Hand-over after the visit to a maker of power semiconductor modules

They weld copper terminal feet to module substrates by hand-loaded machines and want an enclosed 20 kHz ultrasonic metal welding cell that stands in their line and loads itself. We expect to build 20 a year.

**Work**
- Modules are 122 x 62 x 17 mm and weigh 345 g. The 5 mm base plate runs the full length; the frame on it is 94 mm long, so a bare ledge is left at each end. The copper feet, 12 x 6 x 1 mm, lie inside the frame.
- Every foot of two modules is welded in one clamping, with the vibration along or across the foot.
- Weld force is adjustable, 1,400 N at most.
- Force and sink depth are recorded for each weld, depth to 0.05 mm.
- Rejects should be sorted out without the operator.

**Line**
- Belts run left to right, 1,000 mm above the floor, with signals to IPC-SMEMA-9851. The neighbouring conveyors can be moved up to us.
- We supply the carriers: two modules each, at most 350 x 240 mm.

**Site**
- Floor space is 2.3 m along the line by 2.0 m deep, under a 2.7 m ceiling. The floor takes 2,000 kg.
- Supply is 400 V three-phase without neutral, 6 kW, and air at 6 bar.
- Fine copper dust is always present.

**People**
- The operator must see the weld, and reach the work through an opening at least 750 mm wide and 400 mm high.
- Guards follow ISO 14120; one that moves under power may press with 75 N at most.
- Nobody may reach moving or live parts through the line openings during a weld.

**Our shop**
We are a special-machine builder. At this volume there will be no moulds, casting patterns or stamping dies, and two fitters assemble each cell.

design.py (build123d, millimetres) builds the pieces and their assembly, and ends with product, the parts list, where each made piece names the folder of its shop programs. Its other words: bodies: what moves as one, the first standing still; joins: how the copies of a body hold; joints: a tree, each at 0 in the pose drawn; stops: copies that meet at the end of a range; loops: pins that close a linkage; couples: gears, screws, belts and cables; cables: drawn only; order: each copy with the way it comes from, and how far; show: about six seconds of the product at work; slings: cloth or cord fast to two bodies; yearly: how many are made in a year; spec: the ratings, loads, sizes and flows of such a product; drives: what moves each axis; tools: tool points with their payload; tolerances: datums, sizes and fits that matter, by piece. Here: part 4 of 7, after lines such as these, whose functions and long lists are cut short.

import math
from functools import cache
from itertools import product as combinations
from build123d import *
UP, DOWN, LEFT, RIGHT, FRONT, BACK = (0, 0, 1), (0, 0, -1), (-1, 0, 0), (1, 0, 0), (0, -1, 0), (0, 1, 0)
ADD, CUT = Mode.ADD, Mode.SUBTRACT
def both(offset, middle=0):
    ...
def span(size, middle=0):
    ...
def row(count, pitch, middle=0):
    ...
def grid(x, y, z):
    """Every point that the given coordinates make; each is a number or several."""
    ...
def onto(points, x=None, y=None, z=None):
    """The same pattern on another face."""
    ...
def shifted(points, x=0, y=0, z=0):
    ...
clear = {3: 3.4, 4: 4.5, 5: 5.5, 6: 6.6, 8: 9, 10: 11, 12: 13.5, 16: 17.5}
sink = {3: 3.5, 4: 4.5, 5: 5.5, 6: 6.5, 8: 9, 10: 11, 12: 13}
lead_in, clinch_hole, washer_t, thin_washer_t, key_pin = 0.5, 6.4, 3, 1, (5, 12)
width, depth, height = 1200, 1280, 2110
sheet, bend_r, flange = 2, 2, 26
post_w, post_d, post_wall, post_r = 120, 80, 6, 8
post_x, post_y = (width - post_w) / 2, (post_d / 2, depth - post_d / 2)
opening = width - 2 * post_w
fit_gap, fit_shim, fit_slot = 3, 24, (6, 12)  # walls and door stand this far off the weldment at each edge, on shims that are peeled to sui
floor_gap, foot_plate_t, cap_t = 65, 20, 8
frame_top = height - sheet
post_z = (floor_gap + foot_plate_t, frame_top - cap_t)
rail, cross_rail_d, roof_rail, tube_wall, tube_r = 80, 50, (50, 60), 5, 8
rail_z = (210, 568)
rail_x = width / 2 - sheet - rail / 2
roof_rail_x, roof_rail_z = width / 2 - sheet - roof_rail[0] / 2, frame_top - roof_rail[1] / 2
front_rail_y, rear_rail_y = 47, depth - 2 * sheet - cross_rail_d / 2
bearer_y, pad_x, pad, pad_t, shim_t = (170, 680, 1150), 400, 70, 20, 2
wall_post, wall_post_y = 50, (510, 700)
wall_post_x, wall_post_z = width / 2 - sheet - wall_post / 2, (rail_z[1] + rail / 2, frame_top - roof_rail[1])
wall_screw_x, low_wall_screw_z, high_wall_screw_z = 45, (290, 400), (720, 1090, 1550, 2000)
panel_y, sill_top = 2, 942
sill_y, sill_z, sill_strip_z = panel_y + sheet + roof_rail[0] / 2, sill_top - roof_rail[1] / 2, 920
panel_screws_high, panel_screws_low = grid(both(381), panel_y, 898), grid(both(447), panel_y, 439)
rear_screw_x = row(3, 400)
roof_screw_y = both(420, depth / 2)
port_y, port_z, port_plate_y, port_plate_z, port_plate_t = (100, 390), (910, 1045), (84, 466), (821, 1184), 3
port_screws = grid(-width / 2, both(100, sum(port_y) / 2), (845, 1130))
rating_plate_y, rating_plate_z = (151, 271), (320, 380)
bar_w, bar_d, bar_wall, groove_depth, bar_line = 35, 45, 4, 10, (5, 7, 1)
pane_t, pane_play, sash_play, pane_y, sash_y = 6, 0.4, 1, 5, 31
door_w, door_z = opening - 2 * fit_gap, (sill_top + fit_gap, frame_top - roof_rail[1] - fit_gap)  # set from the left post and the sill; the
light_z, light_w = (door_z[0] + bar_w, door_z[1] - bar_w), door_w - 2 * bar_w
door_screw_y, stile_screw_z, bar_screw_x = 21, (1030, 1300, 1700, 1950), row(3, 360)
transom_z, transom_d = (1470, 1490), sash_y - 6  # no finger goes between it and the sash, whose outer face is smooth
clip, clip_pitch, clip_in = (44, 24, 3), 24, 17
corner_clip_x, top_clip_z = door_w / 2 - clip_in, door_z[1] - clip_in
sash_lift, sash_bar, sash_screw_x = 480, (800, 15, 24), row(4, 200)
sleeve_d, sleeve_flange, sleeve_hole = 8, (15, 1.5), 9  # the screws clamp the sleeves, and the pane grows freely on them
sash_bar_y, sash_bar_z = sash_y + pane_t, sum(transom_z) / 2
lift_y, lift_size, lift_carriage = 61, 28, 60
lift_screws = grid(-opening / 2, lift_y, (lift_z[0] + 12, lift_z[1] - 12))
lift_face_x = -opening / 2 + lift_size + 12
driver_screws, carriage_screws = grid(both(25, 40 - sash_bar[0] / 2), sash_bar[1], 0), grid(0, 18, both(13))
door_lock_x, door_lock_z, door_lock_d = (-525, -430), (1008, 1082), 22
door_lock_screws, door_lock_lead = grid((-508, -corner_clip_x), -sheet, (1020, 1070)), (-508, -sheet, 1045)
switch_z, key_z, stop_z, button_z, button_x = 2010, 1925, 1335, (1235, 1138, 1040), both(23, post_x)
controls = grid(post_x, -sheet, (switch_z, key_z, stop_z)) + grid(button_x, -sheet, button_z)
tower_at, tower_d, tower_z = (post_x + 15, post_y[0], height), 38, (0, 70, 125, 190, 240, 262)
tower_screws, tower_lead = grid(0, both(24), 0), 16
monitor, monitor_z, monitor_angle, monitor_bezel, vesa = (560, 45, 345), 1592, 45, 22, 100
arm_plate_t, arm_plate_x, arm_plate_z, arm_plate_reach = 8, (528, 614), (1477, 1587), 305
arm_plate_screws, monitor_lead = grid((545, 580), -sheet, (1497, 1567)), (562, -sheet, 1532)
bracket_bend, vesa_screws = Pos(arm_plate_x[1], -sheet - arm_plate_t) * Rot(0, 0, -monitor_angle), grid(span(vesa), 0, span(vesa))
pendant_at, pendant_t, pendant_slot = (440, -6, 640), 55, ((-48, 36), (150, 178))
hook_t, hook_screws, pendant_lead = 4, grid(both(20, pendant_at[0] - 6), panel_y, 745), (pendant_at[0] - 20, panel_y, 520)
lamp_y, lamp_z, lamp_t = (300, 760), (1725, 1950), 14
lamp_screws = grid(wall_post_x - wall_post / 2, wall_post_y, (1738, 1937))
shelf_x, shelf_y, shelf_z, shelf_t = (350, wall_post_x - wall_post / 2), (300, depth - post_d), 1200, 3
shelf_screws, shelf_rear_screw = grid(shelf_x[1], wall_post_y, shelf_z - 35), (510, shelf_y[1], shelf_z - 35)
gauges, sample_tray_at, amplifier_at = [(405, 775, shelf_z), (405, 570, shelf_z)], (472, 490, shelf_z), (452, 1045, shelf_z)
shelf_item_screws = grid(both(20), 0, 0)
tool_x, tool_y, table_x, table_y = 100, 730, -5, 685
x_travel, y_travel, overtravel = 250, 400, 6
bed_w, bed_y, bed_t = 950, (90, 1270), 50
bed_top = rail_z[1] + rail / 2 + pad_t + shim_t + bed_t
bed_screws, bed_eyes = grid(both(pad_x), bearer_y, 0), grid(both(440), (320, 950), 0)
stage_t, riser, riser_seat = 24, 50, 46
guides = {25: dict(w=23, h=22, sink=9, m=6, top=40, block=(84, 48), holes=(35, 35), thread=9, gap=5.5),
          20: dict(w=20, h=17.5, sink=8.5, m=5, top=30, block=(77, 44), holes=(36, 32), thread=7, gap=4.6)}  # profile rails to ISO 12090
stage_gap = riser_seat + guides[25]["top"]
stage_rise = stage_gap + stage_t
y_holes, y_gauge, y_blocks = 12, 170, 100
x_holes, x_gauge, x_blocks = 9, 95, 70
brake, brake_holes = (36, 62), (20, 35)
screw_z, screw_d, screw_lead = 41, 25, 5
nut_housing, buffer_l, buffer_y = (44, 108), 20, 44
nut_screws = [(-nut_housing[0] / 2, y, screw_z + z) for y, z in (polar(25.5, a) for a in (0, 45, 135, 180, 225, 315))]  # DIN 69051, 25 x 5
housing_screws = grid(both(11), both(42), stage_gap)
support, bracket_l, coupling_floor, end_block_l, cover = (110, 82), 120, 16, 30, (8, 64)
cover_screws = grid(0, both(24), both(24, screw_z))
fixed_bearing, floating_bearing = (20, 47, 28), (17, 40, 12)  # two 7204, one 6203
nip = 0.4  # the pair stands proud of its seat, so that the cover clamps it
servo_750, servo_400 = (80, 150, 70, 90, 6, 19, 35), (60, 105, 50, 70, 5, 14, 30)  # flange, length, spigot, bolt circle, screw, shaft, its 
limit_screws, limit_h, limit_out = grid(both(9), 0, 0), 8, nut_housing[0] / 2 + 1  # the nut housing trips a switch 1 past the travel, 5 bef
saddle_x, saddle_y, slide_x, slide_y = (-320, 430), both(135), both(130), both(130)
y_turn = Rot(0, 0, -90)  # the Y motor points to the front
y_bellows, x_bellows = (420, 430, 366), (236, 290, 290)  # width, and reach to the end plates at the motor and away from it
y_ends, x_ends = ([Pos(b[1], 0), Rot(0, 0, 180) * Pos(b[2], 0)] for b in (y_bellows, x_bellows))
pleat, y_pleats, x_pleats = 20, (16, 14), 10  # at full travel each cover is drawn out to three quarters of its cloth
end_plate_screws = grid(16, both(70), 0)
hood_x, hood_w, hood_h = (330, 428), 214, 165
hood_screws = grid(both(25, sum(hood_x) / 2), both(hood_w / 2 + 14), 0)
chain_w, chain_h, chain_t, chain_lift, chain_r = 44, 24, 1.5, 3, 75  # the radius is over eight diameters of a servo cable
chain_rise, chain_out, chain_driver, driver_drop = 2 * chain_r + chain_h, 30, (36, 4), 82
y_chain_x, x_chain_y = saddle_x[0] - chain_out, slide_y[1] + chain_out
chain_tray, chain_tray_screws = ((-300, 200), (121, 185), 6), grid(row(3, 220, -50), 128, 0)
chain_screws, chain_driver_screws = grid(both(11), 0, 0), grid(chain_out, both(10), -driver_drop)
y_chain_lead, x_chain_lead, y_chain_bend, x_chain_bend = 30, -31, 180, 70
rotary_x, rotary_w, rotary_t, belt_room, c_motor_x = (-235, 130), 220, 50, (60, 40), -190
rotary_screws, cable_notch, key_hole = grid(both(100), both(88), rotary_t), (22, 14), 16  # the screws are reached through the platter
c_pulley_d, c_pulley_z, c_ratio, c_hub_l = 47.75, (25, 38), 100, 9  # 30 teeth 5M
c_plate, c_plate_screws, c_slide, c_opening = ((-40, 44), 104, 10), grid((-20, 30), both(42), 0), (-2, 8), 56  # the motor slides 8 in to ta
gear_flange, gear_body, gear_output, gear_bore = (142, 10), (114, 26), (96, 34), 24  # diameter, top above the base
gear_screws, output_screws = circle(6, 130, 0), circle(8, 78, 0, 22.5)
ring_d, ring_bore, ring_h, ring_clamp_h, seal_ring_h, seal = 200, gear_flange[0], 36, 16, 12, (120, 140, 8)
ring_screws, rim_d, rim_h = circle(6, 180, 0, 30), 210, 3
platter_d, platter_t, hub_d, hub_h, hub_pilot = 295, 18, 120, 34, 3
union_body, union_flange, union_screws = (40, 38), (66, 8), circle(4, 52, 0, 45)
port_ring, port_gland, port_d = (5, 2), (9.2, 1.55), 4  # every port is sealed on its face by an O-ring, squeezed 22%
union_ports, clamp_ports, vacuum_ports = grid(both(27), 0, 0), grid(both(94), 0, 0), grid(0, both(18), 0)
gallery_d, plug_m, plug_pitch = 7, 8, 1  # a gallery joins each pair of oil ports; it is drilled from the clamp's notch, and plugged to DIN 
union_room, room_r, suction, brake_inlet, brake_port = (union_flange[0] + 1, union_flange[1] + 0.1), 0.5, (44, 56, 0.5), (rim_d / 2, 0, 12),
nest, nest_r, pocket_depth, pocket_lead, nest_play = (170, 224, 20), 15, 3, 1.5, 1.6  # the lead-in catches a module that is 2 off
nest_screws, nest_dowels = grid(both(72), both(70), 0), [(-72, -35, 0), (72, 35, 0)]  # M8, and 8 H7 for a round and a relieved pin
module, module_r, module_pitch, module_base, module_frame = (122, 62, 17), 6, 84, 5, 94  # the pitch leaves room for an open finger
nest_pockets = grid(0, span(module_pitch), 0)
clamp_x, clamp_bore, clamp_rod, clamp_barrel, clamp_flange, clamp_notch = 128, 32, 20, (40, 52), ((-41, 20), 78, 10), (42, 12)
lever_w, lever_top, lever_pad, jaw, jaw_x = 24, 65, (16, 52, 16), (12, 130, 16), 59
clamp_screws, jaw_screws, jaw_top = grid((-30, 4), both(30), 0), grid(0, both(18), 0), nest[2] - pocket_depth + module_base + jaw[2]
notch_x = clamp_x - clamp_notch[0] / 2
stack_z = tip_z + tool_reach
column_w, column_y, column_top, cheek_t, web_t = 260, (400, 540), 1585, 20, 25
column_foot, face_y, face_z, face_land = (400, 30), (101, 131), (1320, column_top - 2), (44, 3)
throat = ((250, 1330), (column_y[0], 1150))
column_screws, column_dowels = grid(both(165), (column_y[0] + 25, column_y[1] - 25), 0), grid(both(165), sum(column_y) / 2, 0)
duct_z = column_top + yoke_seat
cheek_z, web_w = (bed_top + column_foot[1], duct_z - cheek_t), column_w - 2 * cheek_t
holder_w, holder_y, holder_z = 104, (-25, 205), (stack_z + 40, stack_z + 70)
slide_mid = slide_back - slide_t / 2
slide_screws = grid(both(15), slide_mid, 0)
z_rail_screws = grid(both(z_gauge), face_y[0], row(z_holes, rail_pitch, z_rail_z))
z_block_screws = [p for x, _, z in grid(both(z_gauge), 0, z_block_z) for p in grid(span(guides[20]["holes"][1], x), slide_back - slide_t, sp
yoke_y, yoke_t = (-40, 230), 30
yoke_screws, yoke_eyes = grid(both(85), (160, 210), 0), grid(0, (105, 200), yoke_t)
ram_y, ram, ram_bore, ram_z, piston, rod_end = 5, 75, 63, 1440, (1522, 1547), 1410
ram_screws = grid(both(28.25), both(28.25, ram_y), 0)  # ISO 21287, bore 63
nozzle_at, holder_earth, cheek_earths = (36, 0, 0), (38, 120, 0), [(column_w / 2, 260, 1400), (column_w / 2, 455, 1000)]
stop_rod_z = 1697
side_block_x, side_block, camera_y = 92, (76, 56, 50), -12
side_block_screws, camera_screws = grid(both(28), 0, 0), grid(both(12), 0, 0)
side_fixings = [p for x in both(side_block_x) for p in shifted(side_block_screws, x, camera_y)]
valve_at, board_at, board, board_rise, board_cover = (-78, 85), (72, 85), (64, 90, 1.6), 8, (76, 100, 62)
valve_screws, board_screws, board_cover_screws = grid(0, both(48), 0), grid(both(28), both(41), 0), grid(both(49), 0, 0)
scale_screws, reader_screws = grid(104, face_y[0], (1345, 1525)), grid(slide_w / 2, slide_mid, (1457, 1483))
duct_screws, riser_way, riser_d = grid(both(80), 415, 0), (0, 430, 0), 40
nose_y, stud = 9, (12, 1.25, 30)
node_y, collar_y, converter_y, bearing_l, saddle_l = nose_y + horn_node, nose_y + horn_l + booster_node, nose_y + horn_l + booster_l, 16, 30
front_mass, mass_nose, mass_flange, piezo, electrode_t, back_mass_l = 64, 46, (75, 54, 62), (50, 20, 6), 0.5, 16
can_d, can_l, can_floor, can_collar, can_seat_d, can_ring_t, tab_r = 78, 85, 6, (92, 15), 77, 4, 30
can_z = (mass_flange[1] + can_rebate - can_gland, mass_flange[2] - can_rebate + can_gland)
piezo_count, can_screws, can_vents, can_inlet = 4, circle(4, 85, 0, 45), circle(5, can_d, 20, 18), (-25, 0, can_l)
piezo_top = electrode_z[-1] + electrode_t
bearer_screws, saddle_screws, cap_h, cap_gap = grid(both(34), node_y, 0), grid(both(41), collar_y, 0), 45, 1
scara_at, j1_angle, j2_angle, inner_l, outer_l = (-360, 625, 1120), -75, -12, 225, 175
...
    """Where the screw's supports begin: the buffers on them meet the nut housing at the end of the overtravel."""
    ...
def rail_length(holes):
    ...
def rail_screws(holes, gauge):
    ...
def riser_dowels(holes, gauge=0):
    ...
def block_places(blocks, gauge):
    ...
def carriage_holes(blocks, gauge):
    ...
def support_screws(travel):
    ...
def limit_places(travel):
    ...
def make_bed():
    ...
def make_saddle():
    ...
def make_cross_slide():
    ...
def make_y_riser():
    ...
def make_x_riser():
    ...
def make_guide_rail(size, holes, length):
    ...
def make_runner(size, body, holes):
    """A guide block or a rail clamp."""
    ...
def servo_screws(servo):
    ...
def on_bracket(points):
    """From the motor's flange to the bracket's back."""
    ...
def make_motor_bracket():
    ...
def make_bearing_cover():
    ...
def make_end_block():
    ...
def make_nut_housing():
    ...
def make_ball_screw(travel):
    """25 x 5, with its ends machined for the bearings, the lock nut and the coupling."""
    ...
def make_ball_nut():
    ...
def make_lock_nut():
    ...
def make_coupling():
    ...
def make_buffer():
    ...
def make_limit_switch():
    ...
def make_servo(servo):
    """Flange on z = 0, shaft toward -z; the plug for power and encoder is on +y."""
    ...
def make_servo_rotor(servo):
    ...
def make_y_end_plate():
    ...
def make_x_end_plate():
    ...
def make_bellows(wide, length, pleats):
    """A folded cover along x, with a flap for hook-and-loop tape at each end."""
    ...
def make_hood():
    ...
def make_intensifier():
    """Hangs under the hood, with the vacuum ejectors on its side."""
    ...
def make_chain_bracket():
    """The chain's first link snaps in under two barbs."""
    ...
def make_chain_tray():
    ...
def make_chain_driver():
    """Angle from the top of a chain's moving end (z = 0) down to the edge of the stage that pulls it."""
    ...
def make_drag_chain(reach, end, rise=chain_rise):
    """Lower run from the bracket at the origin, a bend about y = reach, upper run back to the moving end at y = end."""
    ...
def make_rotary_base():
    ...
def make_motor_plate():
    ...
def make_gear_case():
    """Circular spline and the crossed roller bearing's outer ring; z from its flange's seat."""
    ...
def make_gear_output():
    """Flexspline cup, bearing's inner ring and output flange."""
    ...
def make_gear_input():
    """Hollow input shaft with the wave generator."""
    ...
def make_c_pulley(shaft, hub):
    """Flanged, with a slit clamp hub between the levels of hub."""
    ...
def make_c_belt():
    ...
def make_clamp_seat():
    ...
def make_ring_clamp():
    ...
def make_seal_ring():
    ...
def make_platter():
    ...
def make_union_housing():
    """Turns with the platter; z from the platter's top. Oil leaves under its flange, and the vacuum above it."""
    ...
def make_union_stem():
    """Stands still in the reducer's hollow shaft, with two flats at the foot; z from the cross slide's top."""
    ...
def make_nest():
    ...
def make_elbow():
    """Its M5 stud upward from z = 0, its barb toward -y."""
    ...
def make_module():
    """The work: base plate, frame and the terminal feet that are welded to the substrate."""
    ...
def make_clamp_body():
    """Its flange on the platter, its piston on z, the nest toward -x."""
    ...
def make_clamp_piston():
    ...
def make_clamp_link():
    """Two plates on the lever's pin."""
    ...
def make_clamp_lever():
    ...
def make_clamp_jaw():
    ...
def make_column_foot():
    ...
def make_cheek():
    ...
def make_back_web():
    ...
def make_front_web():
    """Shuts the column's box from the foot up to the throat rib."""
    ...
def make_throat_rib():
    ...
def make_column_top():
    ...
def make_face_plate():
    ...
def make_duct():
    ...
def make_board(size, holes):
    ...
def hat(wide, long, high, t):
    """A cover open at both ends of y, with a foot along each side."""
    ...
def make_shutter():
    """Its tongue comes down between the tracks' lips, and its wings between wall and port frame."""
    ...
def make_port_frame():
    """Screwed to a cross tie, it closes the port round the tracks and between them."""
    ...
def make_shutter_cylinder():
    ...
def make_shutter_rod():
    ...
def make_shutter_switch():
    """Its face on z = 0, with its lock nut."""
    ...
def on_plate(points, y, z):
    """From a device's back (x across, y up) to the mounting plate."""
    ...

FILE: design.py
def plate_fixings():
    return {"rail": [p for z in din_z for p in on_plate(rail_fixings, din_y, z)],
            "trunk": [p for z in trunk_z for p in on_plate(rail_fixings, din_y, z)],
            "device": [p for y in (*drive_y, filter_y) for p in on_plate(drive_screws, y, drive_z)] + on_plate(computer_screws, *computer_at),
            "generator": on_plate(generator_screws, *generator_at[1:])}


# Devices are drawn with their backs on z = 0, x across and y up.
@cache
def make_din_rail():
    with BuildPart() as part:
        prism([(-17.5, 7.5), (-17.5, 6.5), (-13.5, 6.5), (-13.5, 0), (13.5, 0), (13.5, 6.5), (17.5, 6.5), (17.5, 7.5), (12.5, 7.5), (12.5, 1), (-12.5, 1), (-12.5, 7.5)], "x", span(din_l))
        drill(onto(rail_fixings, z=1), UP, clear[5], 1)
    return part.part


@cache
def make_trunking():
    with BuildPart() as part:
        block(span(trunk_l), span(40), (0, 60))
        block(span(trunk_l), span(36), (3, 60), CUT)
        with Locations(*grid(row(13, trunk_pitch), 0, 40)):
            Box(10, 40, 40, mode=CUT)
        drill(onto(rail_fixings, z=3), UP, clear[5], 3)
    return part.part


@cache
def make_din_device(wide, high, deep, ways):
    with BuildPart() as part:
        block(span(wide), span(high), (4, 0.7 * deep))
        block(span(wide), span(0.55 * high), (0.7 * deep, deep))
        block(span(wide), span(28), (4, 7.5), CUT)
        block(span(wide), span(35), (6.5, 7.5), CUT)
        drill(grid(row(ways, wide / ways), both(0.39 * high), 0.7 * deep), UP, 4, 5)
    return part.part


@cache
def make_wall_device(wide, high, deep, holes):
    with BuildPart() as part:
        block(span(wide), span(high + 36), (0, 3))
        block(span(wide), span(high), (3, deep), r=3)
        for y in row(3, high / 3.5):
            block(span(wide / 2), span(high / 6, y), (deep, deep + 8))
        drill(onto(holes, z=3), UP, clear[5], 3)
    return part.part


def generator_feet(name):
    x, y, half = generator_parts[name]
    return grid(x, both(half, y), 0)


def make_generator_base():
    with BuildPart() as part:
        block(span(generator[0] + 44), span(generator[1]), (0, generator_t), r=5)
        drill(onto(generator_screws, z=generator_t), UP, clear[5], generator_t)
        drill([p for name in generator_parts for p in onto(generator_feet(name), z=generator_t)], UP, 4, generator_t)
        drill(shifted(generator_board_screws, *generator_board_at, generator_t), UP, 3, generator_t)
        drill([generator_earth], DOWN, 6, generator_t)
    return part.part


def make_generator_cover():
    """Shut on all sides; no slot or notch lets in a finger of 12."""
    wide, long, high = generator
    with BuildPart() as part:
        hat(wide + 4, long, high, 1.5)
        end = long / 2 + 5
        strip([(end, -4), (end, high), (-end, high), (-end, -4)], "x", span(wide - 5), 1.5)
        drill(onto(generator_screws, z=1.5), UP, clear[6], 1.5)
        for x in row(12, 24):
            block(span(8, x), span(220), (high - 1.5, high), CUT, 3.9)
        for side, ways in generator_ways.items():
            wall = sorted((side * end, side * (end - 1.5)))
            for x in row(12, 24):
                block(span(8, x), wall, (60, high - 20), CUT, 3.9, "y")
            for x in ways:
                block(span(11, x), wall, (-20, 42), CUT, 5, "y")
    return part.part


def make_generator_board():
    return make_board(generator_board, generator_board_screws)


def make_power_part(name, size):
    """A boxed component on a foot with two holes."""
    half = generator_parts[name][2]
    with BuildPart() as part:
        block(span(size[0]), both(half + 7), (0, 4))
        block(span(size[0]), span(size[1]), (4, size[2]), r=5)
        if name == "heat sink":
            for x in row(9, size[0] / 10.5):
                block(span(6, x), span(size[1]), (8, size[2] - 10), CUT)
            drill(onto(bridge_screws, z=size[2]), UP, 5, 9)
        drill(grid(0, both(half), 4), UP, clear[4], 4)
    return part.part


def make_half_bridge():
    with BuildPart() as part:
        block(span(34), span(94), (0, 6), r=3)
        block(span(34), span(66), (6, 26), r=2)
        with Locations(*grid(0, row(3, 23), 28)):
            Box(13, 13, 4)
        drill(onto(bridge_screws, z=6), UP, clear[5], 6)
    return part.part


# ======== Where things stand
def plane(origin, x_way, z_way):
    return Plane(origin, x_dir=x_way, z_dir=z_way).location


half_turn = Rot(0, 0, 180)
on_bed = Pos(0, 0, bed_top)
y_axis = Pos(tool_x, tool_y, bed_top) * y_turn
y_carriage = Pos(tool_x, table_y, bed_top) * y_turn
saddle_at = Pos(tool_x, table_y, bed_top + stage_gap)
x_axis = saddle_at * Pos(0, 0, stage_t)
x_carriage = Pos(table_x, table_y, bed_top + stage_rise)
cross_slide_at = x_carriage * Pos(0, 0, stage_gap)
rotary_at = cross_slide_at * Pos(0, 0, stage_t)
gear_at = rotary_at * Pos(0, 0, rotary_t)
c_plate_at = gear_at * Pos(c_motor_x, 0)
c_motor_at = c_plate_at * Pos(0, 0, c_plate[2])

platter_at = gear_at * Pos(0, 0, gear_output[1])
nest_at = platter_at * Pos(0, 0, hub_h + platter_t)
brake_elbow_at = gear_at * plane(brake_inlet, UP, LEFT)
clamp_at = [nest_at * turn * Pos(clamp_x, 0) for turn in (Pos(), half_turn)]
axes = [(y_axis, y_travel), (x_axis, x_travel)]
brackets = [axis * Pos(face_of(travel), 0) for axis, travel in axes]
bearing_faces = [p * Pos(-nip, 0) for p in brackets]
end_blocks = [axis * Pos(-face_of(travel), 0) for axis, travel in axes]
along_screw = plane((0, 0, screw_z), UP, RIGHT)
servo_at = [p * plane((bracket_l, 0, screw_z), DOWN, RIGHT) * turn for p, turn in zip(brackets, (half_turn, Pos()))]
y_chain_at, x_chain_at = Pos(tool_x + y_chain_x, tool_y, bed_top) * half_turn, x_axis * Pos(0, x_chain_y, chain_tray[2]) * y_turn
y_chain_end, x_chain_end = tool_y - table_y - y_chain_lead, table_x - tool_x + x_chain_lead
chain_drivers = [at * Pos(0, end, chain_lift + chain_rise) * turn for at, end, turn in ((y_chain_at, y_chain_end, half_turn), (x_chain_at, x_chain_end, Pos()))]
hood_top = x_axis * Pos(sum(hood_x) / 2, 0, hood_h)
head = Pos(tool_x, tool_y)
yoke_top = head * Pos(0, 0, column_top + yoke_t)
converter_at = head * plane((0, converter_y, stack_z), RIGHT, BACK)
can_at = converter_at * Pos(0, 0, can_z[0])
cooling_elbow_at, nozzle_place = can_at * plane(can_inlet, BACK, DOWN), head * Pos(0, 0, holder_z[0]) * Pos(nozzle_at)
scara = Pos(scara_at)
reject_tray_at = Pos(pedestal_x, scara_at[1] - pedestal_tube / 2, reject_z)
inner_arm_at = scara * Pos(0, 0, scara_h) * Rot(0, 0, j1_angle)
outer_arm_at = inner_arm_at * Pos(inner_l, 0, inner_h + joint_gap) * Rot(0, 0, j2_angle)
arm_drives = [inner_arm_at, outer_arm_at * Pos(0, 0, -joint_gap) * Rot(180, 0, 0)]
wrist_motors = [outer_arm_at * Pos(wrist_motor[0], wrist_motor[1], lift_belt_z[0] - 10) * Rot(180, 0, 0), outer_arm_at * Pos(wrist_motor[0], -wrist_motor[1], roll_belt_z[1] + 10)]
quill_at = Pos((outer_arm_at * Pos(outer_l, 0)).position)
gripper_at = quill_at * Pos(0, 0, tool_face - adapter_t)
jaws_at = [gripper_at * turn * Pos(0, -module[1] / 2, -gripper[2]) for turn in (Pos(), half_turn)]
held_at = gripper_at * Pos(0, 0, -gripper[2] - finger[2] - 7)
conveyor = Pos(0, conveyor_y, drum_z)
pocket_x, pocket_floor = [middle + x for middle in carrier_x for x, _, _ in carrier_pockets], belt_top + carrier[2] - pocket_depth
front_face, rear_face = conveyor * Pos(0, -track_out), conveyor * Pos(0, track_out)
left_plates = [front_face * Pos(drum_x[0], 0), rear_face * Pos(drum_x[1], 0) * half_turn]
right_plates = [front_face * Pos(drum_x[1], 0), rear_face * Pos(drum_x[0], 0) * half_turn]
screwed_ends = left_plates + [p * Rot(0, 180, 0) for p in right_plates]
drums = [conveyor * plane((x, 0, 0), LEFT, BACK) for x in drum_x]
drum_bearings = [drum * Pos(0, 0, z) for drum in drums for z in (-track_out - drum_bearing[2], track_out)]
gearmotor_at = rear_face * Pos(drum_x[1], head_plate_t)
stopper_at = conveyor * Pos(tie_x[2] + tie / 2, 0)
gates = [Pos(sheet - width / 2, conveyor_y), Pos(width / 2 - sheet, conveyor_y) * half_turn]
shutter_switches = [gate * plane(shutter_switch_at, BACK, RIGHT) for gate in gates]
box_place = Pos(box_at)
flap_hinges = [box_place * Pos(x, -hinge_out, box_seam) for x in hinge_x]
cabinet_place = Pos(cabinet_at)
transformer_place = cabinet_place * Pos(transformer_at)
door_hinges = [cabinet_place * Pos(*cabinet_hinge[:2], z) for z in cabinet_hinge_z]
lock_at = cabinet_place * Pos(cabinet[0] + cabinet_door_t, *cabinet_lock) * Rot(0, 90, 0)
isolator_at = cabinet_place * plane((isolator_x, cabinet[1] / 2, isolator_z), RIGHT, BACK)
monitor_at = bracket_bend * Pos(arm_plate_reach, 0, monitor_z)
pendant_place = Pos(pendant_at)
door_clips = [Pos(x, 0, sash_bar_z) for x in (*both(corner_clip_x - clip_pitch / 2), 0)] + [Pos(0, 0, top_clip_z)] + [Pos(x, 0, top_clip_z - clip_pitch / 2) * Rot(0, 90, 0) for x in both(corner_clip_x)]
door_bars = [Pos(-door_w / 2, 0, sum(light_z) / 2), Pos(door_w / 2, 0, sum(light_z) / 2) * Rot(0, 180, 0), Pos(0, 0, door_z[0]) * Rot(0, -90, 0), Pos(0, 0, door_z[1]) * Rot(0, 90, 0)]
sash_sides = [Pos(0, 0, sash_bar_z) * Rot(0, turn, 0) for turn in (0, 180)]
sash_drivers = [side * Pos(lift_face_x, sash_bar_y + sash_bar[1]) for side in sash_sides]
on_tray = Pos(0, 0, tray_z + tray_t)


def mounted(y, z):
    """On the cabinet's mounting plate."""
    return cabinet_place * plane((mount_x, y, z), BACK, RIGHT)


def panel(x, z, proud=1):
    """On the right post, over its legend plate."""
    return plane((x, -sheet - proud, z), RIGHT, FRONT)


generator_place = mounted(*generator_at[1:]) * Pos(0, 0, generator_t)
power_part = {name: generator_place * Pos(x, y) for name, (x, y, _) in generator_parts.items()}


def seats(places, points, way, out=0):
    """Where screws bear: on points of a piece, out along way, for each of its places."""
    return [place * seat * Pos(0, 0, out) for place in (places if isinstance(places, list) else [places]) for seat in facing(points, way)]


here, cap, button = Pos(), "ISO4762", "ISO7380"
wall_shims = [plane(p, (side, 0, 0), way) for side in (-1, 1) for y, way in ((post_d, BACK), (depth - post_d, FRONT)) for p in grid(side * (post_x + wall_screw_x), y, low_wall_screw_z + high_wall_screw_z)]
door_shims = [bar * plane(p, BACK, RIGHT) for bar, z in zip(door_bars, (stile_holes(1), stile_holes(-1), bar_screw_x, bar_screw_x)) for p in grid(-fit_gap, door_screw_y, z)]
clinched = (seats(here, port_screws, RIGHT, sheet) + seats(here, hook_screws, BACK, sheet) + seats(cabinet_place, inlet_screws, BACK, sheet)
            + [p for z in fan_z for p in seats(cabinet_place, shifted(fan_screws, fan_x, cabinet[1] / 2, z), FRONT, sheet)]
            + seats(box_place, flap_screws, BACK, flap_t) + seats(Pos(0, 0, tray_z), equipment_feet, DOWN))
plate_studs = seats(cabinet_place, back_plate_screws, RIGHT, back_plate_x)
earth_studs = ([cabinet_place * plane(p, BACK, UP) for p in floor_earths]  # three on the cabinet's floor, one on its door, two on the frame, two on the column
               + [cabinet_place * plane((cabinet[0] + cabinet_door_t - sheet, *door_earth), DOWN, LEFT)] + [plane((x, frame_earth_y, tray_z), FRONT, UP) for x in (rail_x, rail_x - 24)]
               + [head * plane(p, DOWN, RIGHT) for p in cheek_earths])
screwed_earths = [head * Pos(0, 0, holder_z[0]) * plane(holder_earth, RIGHT, DOWN), generator_place * plane(generator_earth, BACK, UP)]
transformer_studs, cylinder_studs = seats(transformer_place, transformer_feet, UP), seats(gates, shutter_studs, RIGHT)
studs = [(plate_studs, back_plate_t + washer_t), (earth_studs, stud_foot + 1), (transformer_studs, transformer_foot_t + washer_t), (cylinder_studs, shutter_foot[0] + washer_t)]  # places, and how high their nuts lie
washers = (seats(box_place, box_screws, RIGHT, box_flange_t) + seats(cabinet_place, cabinet_screws, RIGHT, sheet) + [p * Pos(0, 0, back_plate_t) for p in plate_studs]
           + seats(c_motor_at, c_plate_screws, UP) + [p * Pos(0, 0, transformer_foot_t) for p in transformer_studs] + [p * Pos(0, 0, shutter_foot[0]) for p in cylinder_studs])
device_washers = seats(cabinet_place, plate_fixings()["trunk"] + plate_fixings()["device"], RIGHT, 3)
sash_sleeves = seats(here, grid(sash_screw_x, sash_y, sash_bar_z), FRONT)
port_rings = (seats(nest_at, union_ports + clamp_ports, DOWN, port_gland[1] / 2) + seats(nest_at, vacuum_ports, UP, union_room[1] - port_gland[1] / 2)
              + seats(gear_at, [brake_port], UP, port_gland[1] / 2))
plugs = [p for turn in (here, half_turn) for p in seats(nest_at * turn, [(notch_x, 0, -platter_t / 2)], RIGHT, -0.5)]
key_pins = (seats(head, [(0, collar_y, holder_z[0])], DOWN) + seats(gripper_at, [flange_pin], UP, adapter_t + 5 - key_pin[1])  # the stack's key, the tool flange's, and two for the gripper
            + seats(gripper_at, gripper_pins, UP, -5))
dowels = [p for place, points in ((y_axis, riser_dowels(y_holes, y_gauge)), (x_axis, riser_dowels(x_holes, x_gauge)), (nest_at, nest_dowels[:1]), (scara, scara_dowels)) for p in seats(place, points, UP, -12)]

screws = {  # standard, thread, length, seats
    "Bed screw": (cap, 12, 55, seats(on_bed, bed_screws, UP, -sink[12])),
    "Y rail screw": (cap, 6, 70, seats(y_axis, rail_screws(y_holes, y_gauge), UP, riser_seat + guides[25]["h"] - guides[25]["sink"])),
    "X rail screw": (cap, 6, 70, seats(x_axis, rail_screws(x_holes, x_gauge), UP, riser_seat + guides[25]["h"] - guides[25]["sink"])),
    "Block screw": (cap, 6, 25, seats(y_carriage, carriage_holes(y_blocks, y_gauge), UP, stage_rise - sink[6]) + seats(x_carriage, carriage_holes(x_blocks, x_gauge), UP, stage_rise - sink[6])),
    "Nut screw": (button, 6, 20, seats([y_carriage, x_carriage], nut_screws, LEFT, 10)),
    "Housing screw": (cap, 8, 30, seats([y_carriage, x_carriage], housing_screws, UP, stage_t - sink[8])),
    "Support screw": (cap, 8, 90, [p for axis, travel in axes for p in seats(axis, support_screws(travel), UP, -sink[8])]),
    "Cover screw": (cap, 5, 16, seats(bearing_faces, cover_screws, LEFT, cover[0])),
    "Servo screw": (cap, 6, 20, seats(brackets, on_bracket(servo_screws(servo_750)), RIGHT, 8)),
    "Limit switch screw": (cap, 4, 10, seats([axis * Pos(p) for axis, travel in axes for p in limit_places(travel)], limit_screws, UP, limit_h - sink[4])),
    "End plate screw": (cap, 6, 12, seats([y_axis * p for p in y_ends] + [x_axis * p for p in x_ends], end_plate_screws, UP, 3)),
    "Chain screw": (cap, 6, 8, [p for at, driver in zip((y_chain_at, x_chain_at), chain_drivers) for p in seats(at, chain_screws, UP, chain_lift) + seats(driver, chain_screws, DOWN, chain_t)]),
    "Chain driver screw": (button, 5, 12, seats(chain_drivers, chain_driver_screws, LEFT, chain_driver[1])),
    "Chain tray screw": (button, 5, 16, seats(x_axis, chain_tray_screws, UP, chain_tray[2])),
    "Hood screw": (cap, 6, 12, seats(x_axis, hood_screws, UP, sheet)),
    "Intensifier screw": (button, 5, 10, seats(hood_top, shelf_item_screws, UP)),
    "Rotary base screw": (cap, 8, 60, seats(rotary_at, rotary_screws, UP, -sink[8])),
    "Gear screw": (cap, 6, 20, seats(gear_at, gear_screws, UP, gear_flange[1])),
    "C servo screw": (cap, 5, 16, seats(c_motor_at, servo_screws(servo_400), UP, 8)),
    "Motor plate screw": (cap, 6, 25, seats(c_motor_at, c_plate_screws, UP, washer_t)),
    "Union screw": (cap, 4, 12, seats(nest_at, union_screws, UP, union_flange[1] - sink[4])),
    "Ring screw": (cap, 6, 70, seats(gear_at, ring_screws, UP, ring_h + ring_clamp_h + seal_ring_h - sink[6])),
    "Platter screw": (cap, 6, 55, seats(nest_at, output_screws, UP, -sink[6])),
    "Nest screw": (cap, 8, 25, seats(nest_at, nest_screws, UP, nest[2] - sink[8])),
    "Work clamp screw": (cap, 8, 25, seats(clamp_at, clamp_screws, UP, clamp_flange[2])),
    "Jaw screw": (cap, 6, 20, seats(clamp_at, shifted(jaw_screws, jaw_x - clamp_x), UP, jaw_top + lever_pad[2] - sink[6])),
    "Column screw": (cap, 16, 55, seats(head * on_bed, column_screws, UP, column_foot[1])),
    "Z rail screw": (cap, 5, 20, seats(head, z_rail_screws, FRONT, guides[20]["h"] - guides[20]["sink"])),
    "Z block screw": (cap, 5, 25, seats(head, z_block_screws, FRONT, -sink[5])),
    "Holder screw": (cap, 8, 35, seats(head, onto(slide_screws, z=holder_z[0]), DOWN, -sink[8])),
    "Load cell screw": (cap, 12, 30, seats(head, [(0, ram_y, holder_z[0])], DOWN, -sink[12])),
    "Counter bearing screw": (cap, 6, 45, seats(head, onto(bearer_screws, z=stack_z + 8), DOWN)),
    "Saddle screw": (cap, 6, 35, seats(head, onto(saddle_screws, z=holder_z[1]), UP, -sink[6])),
    "Stack cap screw": (cap, 8, 50, seats(head, onto(saddle_screws, z=stack_z - cap_h), DOWN, -sink[8])),
    "Tool screw": (cap, 10, 35, seats(head, [(0, -nose_y, stack_z)], FRONT)),
    "Converter bolt": (cap, 12, 60, seats(converter_at, [(0, 0, piezo_top + back_mass_l)], UP)),  # 12.9, drawn to 50 kN: 30 MPa on the rings
    "Can screw": (cap, 3, 14, seats(can_at, can_screws, DOWN, can_ring_t)),
    "Earth screw": (cap, 6, 8, [p * Pos(0, 0, 1) for p in screwed_earths]),
    "Yoke screw": (cap, 12, 35, seats(yoke_top, yoke_screws, UP, -sink[12])),
    "Ram screw": (cap, 8, 35, seats(yoke_top, ram_screws, UP, -sink[8])),
    "Side block screw": (cap, 6, 35, seats(yoke_top, side_fixings, UP, -sink[6])),
    "Camera screw": (cap, 4, 50, seats(head, shifted(camera_screws, -side_block_x, camera_y, column_top), UP, -sink[4])),
    "Valve screw": (cap, 4, 12, seats(yoke_top * Pos(valve_at), valve_screws, UP, 4)),
    "Board cover screw": (button, 4, 8, seats(yoke_top * Pos(board_at), board_cover_screws, UP, 1.5)),
    "Board screw": (cap, 3, 14, seats(yoke_top * Pos(board_at), board_screws, UP, board_rise + board[2]) + seats(generator_place * Pos(generator_board_at), generator_board_screws, UP, board_rise + generator_board[2])),
    "Scale screw": (cap, 4, 30, seats(head, scale_screws, FRONT, 25 - sink[4]) + seats(head, reader_screws, RIGHT, 26 - sink[4])),
    "Duct screw": (button, 5, 10, seats(head, onto(duct_screws, z=duct_z), UP, sheet)),
    "Stop rod": ("ROD", 10, 160, seats(head, [(0, slide_mid, stop_rod_z)], UP)),
    "Pedestal screw": (cap, 12, 35, seats(on_bed, pedestal_screws, UP, pedestal_t)),
    "Reject tray screw": (button, 5, 10, seats(reject_tray_at, reject_screws, FRONT, reject_tray[2])),
    "Arm screw": (cap, 8, 30, seats(scara, scara_screws, UP, 14)),
    "Flange screw": (cap, 5, 12, seats(gripper_at, flange_screws, DOWN, -sink[5])),
    "Gripper screw": (cap, 4, 16, seats(gripper_at, gripper_screws, UP, adapter_t)),
    "Finger screw": (cap, 4, 12, seats(jaws_at, finger_screws, FRONT, finger[1] - sink[4])),
    "Stand screw": (cap, 8, 20, seats(on_bed, stand_feet, UP, stand_t)),
    "Tie screw": (cap, 8, 20, [p for way in (FRONT, BACK) for p in seats(conveyor, grid(tie_x, way[1] * (track_out - track_w), 0), way, track_wall)]),
    "Conveyor screw": (cap, 6, 40, seats([conveyor * Pos(x, 0) for x in both(stand_x)], tie_screws, UP, tie / 2 - sink[6])),
    "Head plate screw": (cap, 6, 16, seats(screwed_ends, head_plate_screws, FRONT, head_plate_t - sink[6])),
    "Pulley set screw": ("ISO4026", 6, 16, seats(drums, grid(0, shaft_d / 2 - 1, both(belt_y)), BACK, 16)),
    "Hub set screw": ("ISO4026", 5, 6, seats(drums[1], [(0, drum_bearing[0] / 2 - 1, hub_screw_z)], BACK, 6)),
    "Gearmotor screw": (cap, 5, 55, seats(gearmotor_at, gearmotor_screws, BACK, 44)),
    "Stopper screw": (cap, 5, 45, seats(stopper_at, stopper_screws, RIGHT, 2 * pawl_x)),
    "Sensor bracket screw": (button, 4, 16, seats([front_face * Pos(x, 0) for x in station_x], station_screws, FRONT, station[1])),
    "Sensor screw": (cap, 4, 16, seats([front_face * Pos(x, 0) for x in station_x], [sensor_screw], FRONT, station[1] + 14 - sink[4]) + seats(left_plates[0], sensor_screws, FRONT, head_plate_t + 6)),
    "Guard screw": (button, 5, 16, seats(left_plates[0], guard_screws[:1], FRONT, head_plate_t + guard_t) + seats(rear_face * Pos(drum_x[0], 0), guard_screws, BACK, head_plate_t + guard_t + 3)),
    "Belt guard screw": (button, 5, 10, seats(left_plates[0], tray_screws, FRONT, head_plate_t + sheet) + seats(rear_face * Pos(drum_x[0], 0), tray_screws, BACK, head_plate_t + sheet)),
    "Shutter screw": (button, 5, 10, seats(gates, shutter_screws, DOWN, sheet)),
    "Port frame screw": (button, 5, 12, seats(gates, onto(port_frame_screws, x=port_frame_x), LEFT)),
    "Wall screw": (button, 5, 16, [p * Pos(0, 0, fit_gap + sheet) for p in wall_shims]),
    "Port screw": (button, 5, 10, seats(here, port_screws, LEFT, port_plate_t)),
    "Front panel screw": (button, 5, 10, seats(here, panel_screws_high + panel_screws_low, FRONT)),
    "Hook screw": (button, 5, 10, seats(here, hook_screws, FRONT, hook_t)),
    "Rear wall screw": (button, 5, 10, seats(here, grid(rear_screw_x, depth - sheet, (*rail_z, roof_rail_z)), BACK)),
    "Roof screw": (button, 5, 10, seats(here, grid(both(roof_rail_x), roof_screw_y, height), UP)),
    "Tower screw": (cap, 4, 16, seats(Pos(tower_at), tower_screws, UP, 5)),
    "Door screw": (cap, 5, 16, [p * Pos(0, 0, fit_gap + bar_wall) for p in door_shims]),
    "Clip screw": (button, 4, 8, seats(door_clips, grid(span(clip_pitch), 0, 0), FRONT, clip[2])),
    "Sash screw": (button, 5, 16, [p * Pos(0, 0, sleeve_flange[1]) for p in sash_sleeves]),
    "Sash driver screw": (button, 5, 10, seats([side * Pos(0, sash_bar_y) for side in sash_sides], driver_screws, BACK, 3) + seats(sash_drivers, carriage_screws, RIGHT, 3)),
    "Lift screw": (cap, 5, 40, [p for x, way in ((-opening / 2, RIGHT), (opening / 2, LEFT)) for p in seats(here, onto(lift_screws, x=x), way, lift_size + 8 - sink[5])]),
    "Door lock screw": (cap, 5, 25, seats(here, door_lock_screws, FRONT, door_lock_d - sink[5])),
    "Monitor bracket screw": (button, 6, 20, seats(here, arm_plate_screws, FRONT, arm_plate_t)),
    "Monitor screw": (cap, 4, 16, seats(monitor_at, vesa_screws, BACK, arm_plate_t)),
    "Lamp screw": (cap, 5, 16, seats(here, lamp_screws, LEFT, lamp_t - sink[5])),
    "Shelf screw": (button, 5, 10, seats(here, shelf_screws, LEFT, shelf_t) + seats(here, [shelf_rear_screw], FRONT, shelf_t)),
    "Shelf item screw": (button, 5, 10, seats([Pos(p) for p in (*gauges, sample_tray_at, amplifier_at)], shelf_item_screws, DOWN, shelf_t)),
    "Tray screw": (button, 5, 10, seats(Pos(0, 0, tray_z), tray_fixings, UP, tray_t)),
    "Equipment screw": (button, 5, 10, [p for at, feet, t in equipment for p in seats(on_tray * Pos(at), feet, UP, t)]),
    "Box screw": (cap, 6, 16, seats(box_place, box_screws, RIGHT, box_flange_t + washer_t)),
    "Flap rail screw": (button, 5, 10, seats(box_place, flap_rail_screws, FRONT)),
    "Small rail screw": (button, 4, 10, seats(box_place, small_rail_screws, FRONT)),
    "Flap lock screw": (button, 5, 10, seats(box_place, onto(flap_lock_screws, z=bin_shelf_z), DOWN)),
    "Armature screw": (button, 5, 12, seats(box_place, armature_screws, FRONT)),
    "Hinge screw": (button, 5, 12, [p for z in both(hinge_holes[1]) for p in seats(flap_hinges, grid(both(hinge_holes[0]), hinge_out, z), FRONT, hinge[2])]),
    "Catch screw": (cap, 5, 16, seats(box_place, grid(catch_x, lid_screw_y[0], box[2] - box_bar / 2), DOWN, 12 - sink[5])),
    "Lid screw": (button, 5, 12, seats(box_place, grid(lid_screw_x, lid_screw_y, box[2] + lid_t), UP)),
    "Cabinet screw": (cap, 6, 16, seats(cabinet_place, cabinet_screws, RIGHT, sheet + washer_t)),
    "Cam screw": (button, 4, 6, seats(lock_at, [(0, 0, -lock_reach - 3)], DOWN)),
    "Inlet screw": (button, 5, 10, seats(cabinet_place, inlet_screws, FRONT, 5)),
    "Filter screw": (button, 5, 12, seats([cabinet_place * Pos(fan_x, cabinet[1] / 2, z) for z in fan_z], fan_screws, BACK, 6)),
    "DIN rail screw": (button, 5, 6, seats(cabinet_place, plate_fixings()["rail"], RIGHT, 1)),
    "Device screw": (button, 5, 8, [p * Pos(0, 0, thin_washer_t) for p in device_washers]),
    "Generator screw": (button, 5, 16, seats(generator_place, generator_screws, UP, 1.5)),
    "Power part screw": (cap, 4, 10, seats(generator_place, [p for name in generator_parts for p in generator_feet(name)], UP, 4)),
    "Bridge screw": (cap, 5, 12, seats(power_part["heat sink"], bridge_screws, UP, heat_sink[2] + 6)),
}
common_screws = {(button, 5, 10): "Panel screw", (button, 5, 12): "Fitting screw", (button, 5, 16): "Guard screw",  # stock sizes that serve in several places
                 (cap, 4, 16): "Fixing screw", (cap, 5, 16): "Cover screw", (cap, 6, 12): "Foot screw", (cap, 6, 16): "Mounting screw", (cap, 6, 70): "Rail screw", (cap, 8, 20): "Tie screw"}
screw_kinds, screw_copies = {}, {}
for use, (*size, places) in screws.items():
    kind = common_screws.get(tuple(size), use)
    seated = screw_kinds.setdefault(kind, (*size, []))[3]
    screw_copies[use] = [f"{kind}-{len(seated) + k}" for k, _ in enumerate(places, 1)]
    seated += places


def fitted(name):
    standard, m, length, places = screw_kinds[name]
    return [place * make_screw(standard, m, length) for place in places]


if __name__ == "__main__":
    assembly = Compound(children=[
        Pos(-post_x, post_y[0]) * make_left_post(),  # Left post-1
        Pos(post_x, post_y[0]) * make_right_post(),  # Right post-1
        Pos(-post_x, post_y[1]) * make_left_rear_post(),  # Left rear post-1
        Pos(post_x, post_y[1]) * make_right_rear_post(),  # Right rear post-1
        *[Pos(p) * make_foot_plate() for p in grid(both(post_x), post_y, floor_gap)],  # Foot plate
        *[Pos(p) * make_post_cap() for p in grid(both(post_x), post_y, post_z[1])],  # Post cap
        *[Pos(p) * make_foot() for p in grid(both(post_x), post_y, 0)],  # Levelling foot
        *[Pos(p) * make_nut(20, 30, 10) for p in grid(both(post_x), post_y, floor_gap - 10)],  # Foot nut
        *[Pos(x, depth / 2, rail_z[0]) * make_tray_rail() for x in both(rail_x)],  # Tray rail
        *[Pos(x, depth / 2, rail_z[1]) * make_side_rail() for x in both(rail_x)],  # Side rail
        *[Pos(0, front_rail_y, z) * make_front_rail() for z in rail_z],  # Front rail
        *[Pos(0, rear_rail_y, z) * make_rear_rail() for z in rail_z],  # Rear rail
        *[Pos(0, y, rail_z[1]) * make_bearer() for y in bearer_y],  # Bearer
        *[Pos(p) * make_bed_pad() for p in onto(bed_screws, z=rail_z[1] + rail / 2)],  # Bed pad
        *[Pos(p) * make_shim() for p in onto(bed_screws, z=bed_top - bed_t - shim_t)],  # Bed shim
        *[Pos(x, depth / 2, roof_rail_z) * make_roof_rail() for x in both(roof_rail_x)],  # Roof rail
        Pos(0, roof_rail[0] / 2, roof_rail_z) * make_header(),  # Header-1
        Pos(0, rear_rail_y, roof_rail_z) * make_rear_header(),  # Rear header-1
        Pos(0, depth / 2, roof_rail_z) * make_roof_bearer(),  # Roof bearer-1
        Pos(0, sill_y, sill_z) * make_sill(),  # Sill-1
        Pos(wall_post_x, wall_post_y[0]) * make_box_post(),  # Box post-1
        Pos(wall_post_x, wall_post_y[1]) * make_cabinet_post(),  # Cabinet post-1
        *[Pos(side * opening / 2, panel_y + sheet, panel_screws_low[0][2]) * Rot(0, 90 + 90 * side, 0) * make_panel_lug() for side in (-1, 1)],  # Panel lug

        Pos(-width / 2, depth / 2) * half_turn * make_left_lower_wall(),  # Left lower wall-1
        Pos(-width / 2, depth / 2) * half_turn * make_left_wall(),  # Left wall-1
        Pos(width / 2, depth / 2) * make_right_lower_wall(),  # Right lower wall-1
        Pos(width / 2, depth / 2) * make_right_wall(),  # Right wall-1
        Pos(-width / 2, 0) * make_port_plate(),  # Port plate-1
        *[p * make_fit_shim() for p in wall_shims + door_shims],  # Frame shim
        *[p * make_shutter() for p in gates],  # Shutter
        *[p * make_shutter_cylinder() for p in gates],  # Shutter cylinder
        *[p * make_shutter_rod() for p in gates],  # Shutter cylinder rod
        *[p * Pos(port_frame_x, 0) * make_port_frame() for p in gates],  # Port frame
        *[p * make_shutter_switch() for p in shutter_switches],  # Shutter switch
        Pos(-width / 2, sum(rating_plate_y) / 2, sum(rating_plate_z) / 2) * make_rating_plate(),  # Rating plate-1
        Pos(0, panel_y) * make_front_panel(),  # Front panel-1
        Pos(0, depth - sheet) * make_rear_wall(),  # Rear wall-1
        Pos(0, 0, frame_top) * make_roof(),  # Roof-1
        Pos(-post_x, 0) * make_left_trim(),  # Left trim-1
        Pos(post_x, 0) * make_right_trim(),  # Right trim-1
        Pos(0, 0) * make_sill_strip(),  # Sill strip-1
        *[p * make_clinch_nut() for p in clinched],  # Clinch nut
        Pos(0, 0, tray_z) * make_equipment_tray(),  # Equipment tray-1
        on_tray * Pos(arm_controller_at) * make_arm_controller(),  # Arm controller-1
        on_tray * Pos(air_unit_at) * make_air_unit(),  # Air unit-1
        on_tray * Pos(sash_valve_at) * make_sash_valve(),  # Sash valve-1
        on_tray * Pos(reel_at) * make_reel(),  # Pendant reel-1
        door_bars[0] * make_left_stile(),  # Left stile-1
        door_bars[1] * make_right_stile(),  # Right stile-1
        door_bars[2] * make_bottom_bar(),  # Bottom bar-1
        door_bars[3] * make_top_bar(),  # Top bar-1
        Pos(0, door_screw_y, light_z[0]) * make_safety_edge(),  # Safety edge-1
        Pos(0, 0, sash_bar_z) * make_transom(),  # Transom-1
        *[p * make_door_clip() for p in door_clips],  # Door clip
        Pos(0, pane_y, transom_z[1]) * make_upper_pane(),  # Upper pane-1
        Pos(0, sash_y, sash_bar_z) * make_sash_pane(),  # Sash pane-1
        Pos(0, sash_bar_y, sash_bar_z) * make_sash_bar(),  # Sash bar-1
        *[p * make_sleeve() for p in sash_sleeves],  # Pane sleeve
        *[p * make_sash_driver() for p in sash_drivers],  # Sash driver
        *[Pos(x, lift_y) * turn * make_lift_cylinder() for x, turn in zip(span(opening), (here, half_turn))],  # Sash cylinder
        *[side * Pos(lift_size - opening / 2, lift_y) * make_lift_carriage() for side in sash_sides],  # Sash cylinder carriage
        Pos(0, -sheet) * make_door_lock(),  # Door lock-1
        Pos(0, -sheet) * make_lock_bolt(),  # Door lock bolt-1
        Pos(0, sash_y) * make_lock_actuator(),  # Lock actuator-1
        panel(post_x, switch_z, 0) * make_mode_switch(),  # Mode switch-1
        panel(post_x, switch_z, 10) * make_switch_handle(),  # Mode switch handle-1
        panel(post_x, key_z) * make_key_switch(),  # Key switch-1
        panel(post_x, key_z, 19) * Rot(0, 0, -40) * make_key(),  # Key-1
        panel(post_x, stop_z) * make_mushroom_button(),  # Stop button-1
        panel(button_x[0], button_z[2]) * make_mushroom_button(),  # Start button-1
        *[panel(x, z) * make_push_button() for x, z in ((button_x[0], button_z[0]), (button_x[1], button_z[2]))],  # Grey button
        panel(button_x[1], button_z[0]) * make_push_button(),  # White button-1
        *[panel(x, button_z[1]) * make_push_button() for x in button_x],  # Blue button
        *[panel(x, z, 0) * make_legend_plate() for x, _, z in controls[1:]],  # Legend plate
        *[p * make_ring(22, 30, 7) for p in seats(here, onto(controls, y=0), BACK) + seats(lock_at, [(0, 0, -sheet)], DOWN)],  # Ring nut
        Pos(tower_at) * make_tower_base(),  # Tower base-1
        Pos(tower_at) * Pos(0, 0, tower_z[1]) * make_tower_tier(1),  # Tower white lamp-1
        Pos(tower_at) * Pos(0, 0, tower_z[2]) * make_tower_tier(2),  # Tower red lamp-1
        Pos(tower_at) * Pos(0, 0, tower_z[3]) * make_tower_tier(3),  # Tower green lamp-1
        Pos(tower_at) * Pos(0, 0, tower_z[4]) * make_tower_tier(4),  # Tower cap-1
        Pos(0, 0) * make_monitor_bracket(),  # Monitor bracket-1
        monitor_at * make_monitor(),  # Monitor-1
        monitor_at * make_screen(),  # Monitor screen-1
        pendant_place * Pos(-6, panel_y - pendant_at[1], pendant_slot[1][1]) * make_pendant_hook(),  # Pendant hook-1
        pendant_place * make_pendant(),  # Pendant-1
        pendant_place * make_pendant_screen(),  # Pendant screen-1
        pendant_place * make_pendant_keypad(),  # Pendant keypad-1
        pendant_place * make_pendant_stop(),  # Pendant stop button-1
        pendant_place * make_pendant_strap(),  # Pendant strap-1
        Pos(shelf_x[1], 0) * make_lamp(),  # Machine light-1
        Pos(0, 0, shelf_z) * make_shelf(),  # Shelf-1
        *[Pos(p) * make_gauge() for p in gauges],  # Calibration gauge
        Pos(sample_tray_at) * make_sample_tray(),  # Sample tray-1
        Pos(amplifier_at) * make_amplifier(),  # Measuring amplifier-1
        on_bed * make_bed(),  # Bed-1
        *[p * make_dowel(8, 24) for p in dowels],  # Dowel
        *[y_axis * turn * Pos(0, y_gauge) * make_y_riser() for turn in (here, half_turn)],  # Y riser
        *[x_axis * turn * Pos(0, x_gauge) * make_x_riser() for turn in (here, half_turn)],  # X riser
        *[y_axis * Pos(0, y, riser_seat) * make_guide_rail(25, y_holes, rail_length(y_holes)) for y in both(y_gauge)],  # Y guide rail
        *[x_axis * Pos(0, y, riser_seat) * make_guide_rail(25, x_holes, rail_length(x_holes)) for y in both(x_gauge)],  # X guide rail
        *[y_carriage * Pos(x, y, riser_seat) * make_runner(25, guides[25]["block"], guides[25]["holes"]) for x, y, _ in block_places(y_blocks, y_gauge)],  # Y guide block
        *[x_carriage * Pos(x, y, riser_seat) * make_runner(25, guides[25]["block"], guides[25]["holes"]) for x, y, _ in block_places(x_blocks, x_gauge)],  # X guide block
        *[at * Pos(0, y, riser_seat) * make_runner(25, brake, brake_holes) for at, gauge in ((y_carriage, y_gauge), (x_carriage, x_gauge)) for y in both(gauge)],  # Rail brake
        y_axis * make_ball_screw(y_travel),  # Y ball screw-1
        y_carriage * make_ball_nut(),  # Y ball nut-1
        x_axis * make_ball_screw(x_travel),  # X ball screw-1
        x_carriage * make_ball_nut(),  # X ball nut-1
        *[p * make_nut_housing() for p in (y_carriage, x_carriage)],  # Nut housing
        *[p * make_motor_bracket() for p in brackets],  # Motor bracket
        *[p * make_bearing_cover() for p in bearing_faces],  # Bearing cover
        *[p * make_end_block() for p in end_blocks],  # End block
        *[p * along_screw * make_inner_ring(fixed_bearing) for p in bearing_faces],  # Fixed bearing inner ring
        *[p * along_screw * make_outer_ring(fixed_bearing) for p in bearing_faces],  # Fixed bearing outer ring
        *[p * Pos(-1 - floating_bearing[2], 0) * along_screw * make_inner_ring(floating_bearing) for p in end_blocks],  # Floating bearing inner ring
        *[p * Pos(-1 - floating_bearing[2], 0) * along_screw * make_outer_ring(floating_bearing) for p in end_blocks],  # Floating bearing outer ring
        *[p * Pos(fixed_bearing[2], 0) * along_screw * make_lock_nut() for p in bearing_faces],  # Lock nut
        *[p * Pos(46, 0) * along_screw * make_coupling() for p in brackets],  # Coupling
        *[p * make_servo(servo_750) for p in servo_at],  # Table servo
        *[p * make_servo_rotor(servo_750) for p in servo_at],  # Table servo rotor
        *[p * make_buffer() for a, b in zip(brackets, end_blocks) for p in seats(a, grid(0, both(buffer_y), screw_z), LEFT) + seats(b, grid(0, both(buffer_y), screw_z), RIGHT)],  # Buffer
        *[axis * Pos(p) * make_limit_switch() for axis, travel in axes for p in limit_places(travel)],  # Limit switch
        saddle_at * make_saddle(),  # Saddle-1
        cross_slide_at * make_cross_slide(),  # Cross slide-1
        *[y_axis * p * make_y_end_plate() for p in y_ends],  # Y end plate
        *[x_axis * p * make_x_end_plate() for p in x_ends],  # X end plate
        y_carriage * Pos(-saddle_y[0], 0) * make_bellows(y_bellows[0], y_bellows[1] + table_y - tool_y + saddle_y[0], y_pleats[0]),  # Y front bellows-1
        y_carriage * half_turn * Pos(saddle_y[1], 0) * make_bellows(y_bellows[0], y_bellows[2] - table_y + tool_y - saddle_y[1], y_pleats[1]),  # Y rear bellows-1
        x_carriage * Pos(slide_x[1], 0) * make_bellows(x_bellows[0], x_bellows[1] - table_x + tool_x - slide_x[1], x_pleats),  # X right bellows-1
        x_carriage * half_turn * Pos(-slide_x[0], 0) * make_bellows(x_bellows[0], x_bellows[2] + table_x - tool_x + slide_x[0], x_pleats),  # X left bellows-1
        *[p * make_chain_bracket() for p in (y_chain_at, x_chain_at)],  # Chain bracket
        y_chain_at * Pos(0, 0, chain_lift) * make_drag_chain(y_chain_bend, y_chain_end),  # Y drag chain-1
        x_chain_at * Pos(0, 0, chain_lift) * make_drag_chain(x_chain_bend, x_chain_end),  # X drag chain-1
        *[p * make_chain_driver() for p in chain_drivers],  # Chain driver
        x_axis * make_chain_tray(),  # Chain tray-1
        x_axis * make_hood(),  # Motor hood-1
        hood_top * Pos(0, 0, -sheet) * make_intensifier(),  # Intensifier-1
        rotary_at * make_rotary_base(),  # Rotary base-1
        gear_at * make_gear_case(),  # C gear case-1
        gear_at * make_gear_output(),  # C flexspline-1
        gear_at * make_gear_input(),  # C wave generator-1
        c_plate_at * make_motor_plate(),  # C motor plate-1
        c_motor_at * make_servo(servo_400),  # C servo-1
        c_motor_at * make_servo_rotor(servo_400),  # C servo rotor-1
        rotary_at * make_c_pulley(32, (c_pulley_z[0] - c_hub_l, c_pulley_z[0])),  # C gear pulley-1
        rotary_at * Pos(c_motor_x, 0) * make_c_pulley(servo_400[5], (c_pulley_z[1], c_pulley_z[1] + c_hub_l)),  # C motor pulley-1
        rotary_at * make_c_belt(),  # C belt-1
        gear_at * make_clamp_seat(),  # Brake seat-1
        gear_at * Pos(0, 0, ring_h) * make_ring_clamp(),  # Ring brake-1
        gear_at * Pos(0, 0, ring_h + ring_clamp_h) * make_seal_ring(),  # Seal ring-1
        gear_at * Pos(0, 0, ring_h + ring_clamp_h) * make_ring(*seal),  # Lip seal-1
        platter_at * make_platter(),  # Platter-1
        *[p * make_screw("ISO4026", plug_m, plug_m) for p in plugs],  # Gallery plug
        *[p * make_o_ring(*port_ring) for p in port_rings],  # Port O-ring
        nest_at * make_union_housing(),  # Rotary union-1
        rotary_at * make_union_stem(),  # Rotary union stem-1
        nest_at * Pos(nest_dowels[1]) * Rot(0, 0, math.degrees(math.atan2(nest_dowels[1][1], nest_dowels[1][0]))) * make_relieved_pin(),  # Relieved pin-1
        nest_at * make_nest(),  # Nest-1
        *[p * make_clamp_body() for p in clamp_at],  # Work clamp
        *[p * make_clamp_piston() for p in clamp_at],  # Work clamp piston
        *[p * make_clamp_link() for p in clamp_at],  # Work clamp link
        *[p * make_clamp_lever() for p in clamp_at],  # Work clamp lever
        *[p * Pos(jaw_x - clamp_x, 0, jaw_top - jaw[2]) * make_clamp_jaw() for p in clamp_at],  # Clamp bar
        brake_elbow_at * make_elbow(),  # Brake elbow-1
        *[nest_at * Pos(0, y, nest[2] - pocket_depth) * make_module() for _, y, _ in nest_pockets],  # Power module
        *[Pos(x, conveyor_y, pocket_floor) * Rot(0, 0, 90) * make_module() for x in pocket_x[:3]],  # Power module
        held_at * make_module(),  # Power module-6
        head * on_bed * make_column_foot(),  # Column foot-1
        *[p * make_dowel(10, 40) for p in seats(head * on_bed, column_dowels, UP, -20)],  # Column dowel
        *[head * Pos(x, 0) * make_cheek() for x in span(column_w - cheek_t)],  # Cheek
        head * Pos(0, column_y[1], cheek_z[0]) * make_back_web(),  # Back web-1
        head * Pos(0, column_y[0], cheek_z[0]) * make_front_web(),  # Front web-1
        head * Pos(0, 0, throat[0][1]) * make_throat_rib(),  # Throat rib-1
        head * Pos(0, 0, duct_z) * make_column_top(),  # Column top-1
        head * make_face_plate(),  # Face plate-1
        head * Pos(0, 0, duct_z) * make_duct(),  # Cable duct-1
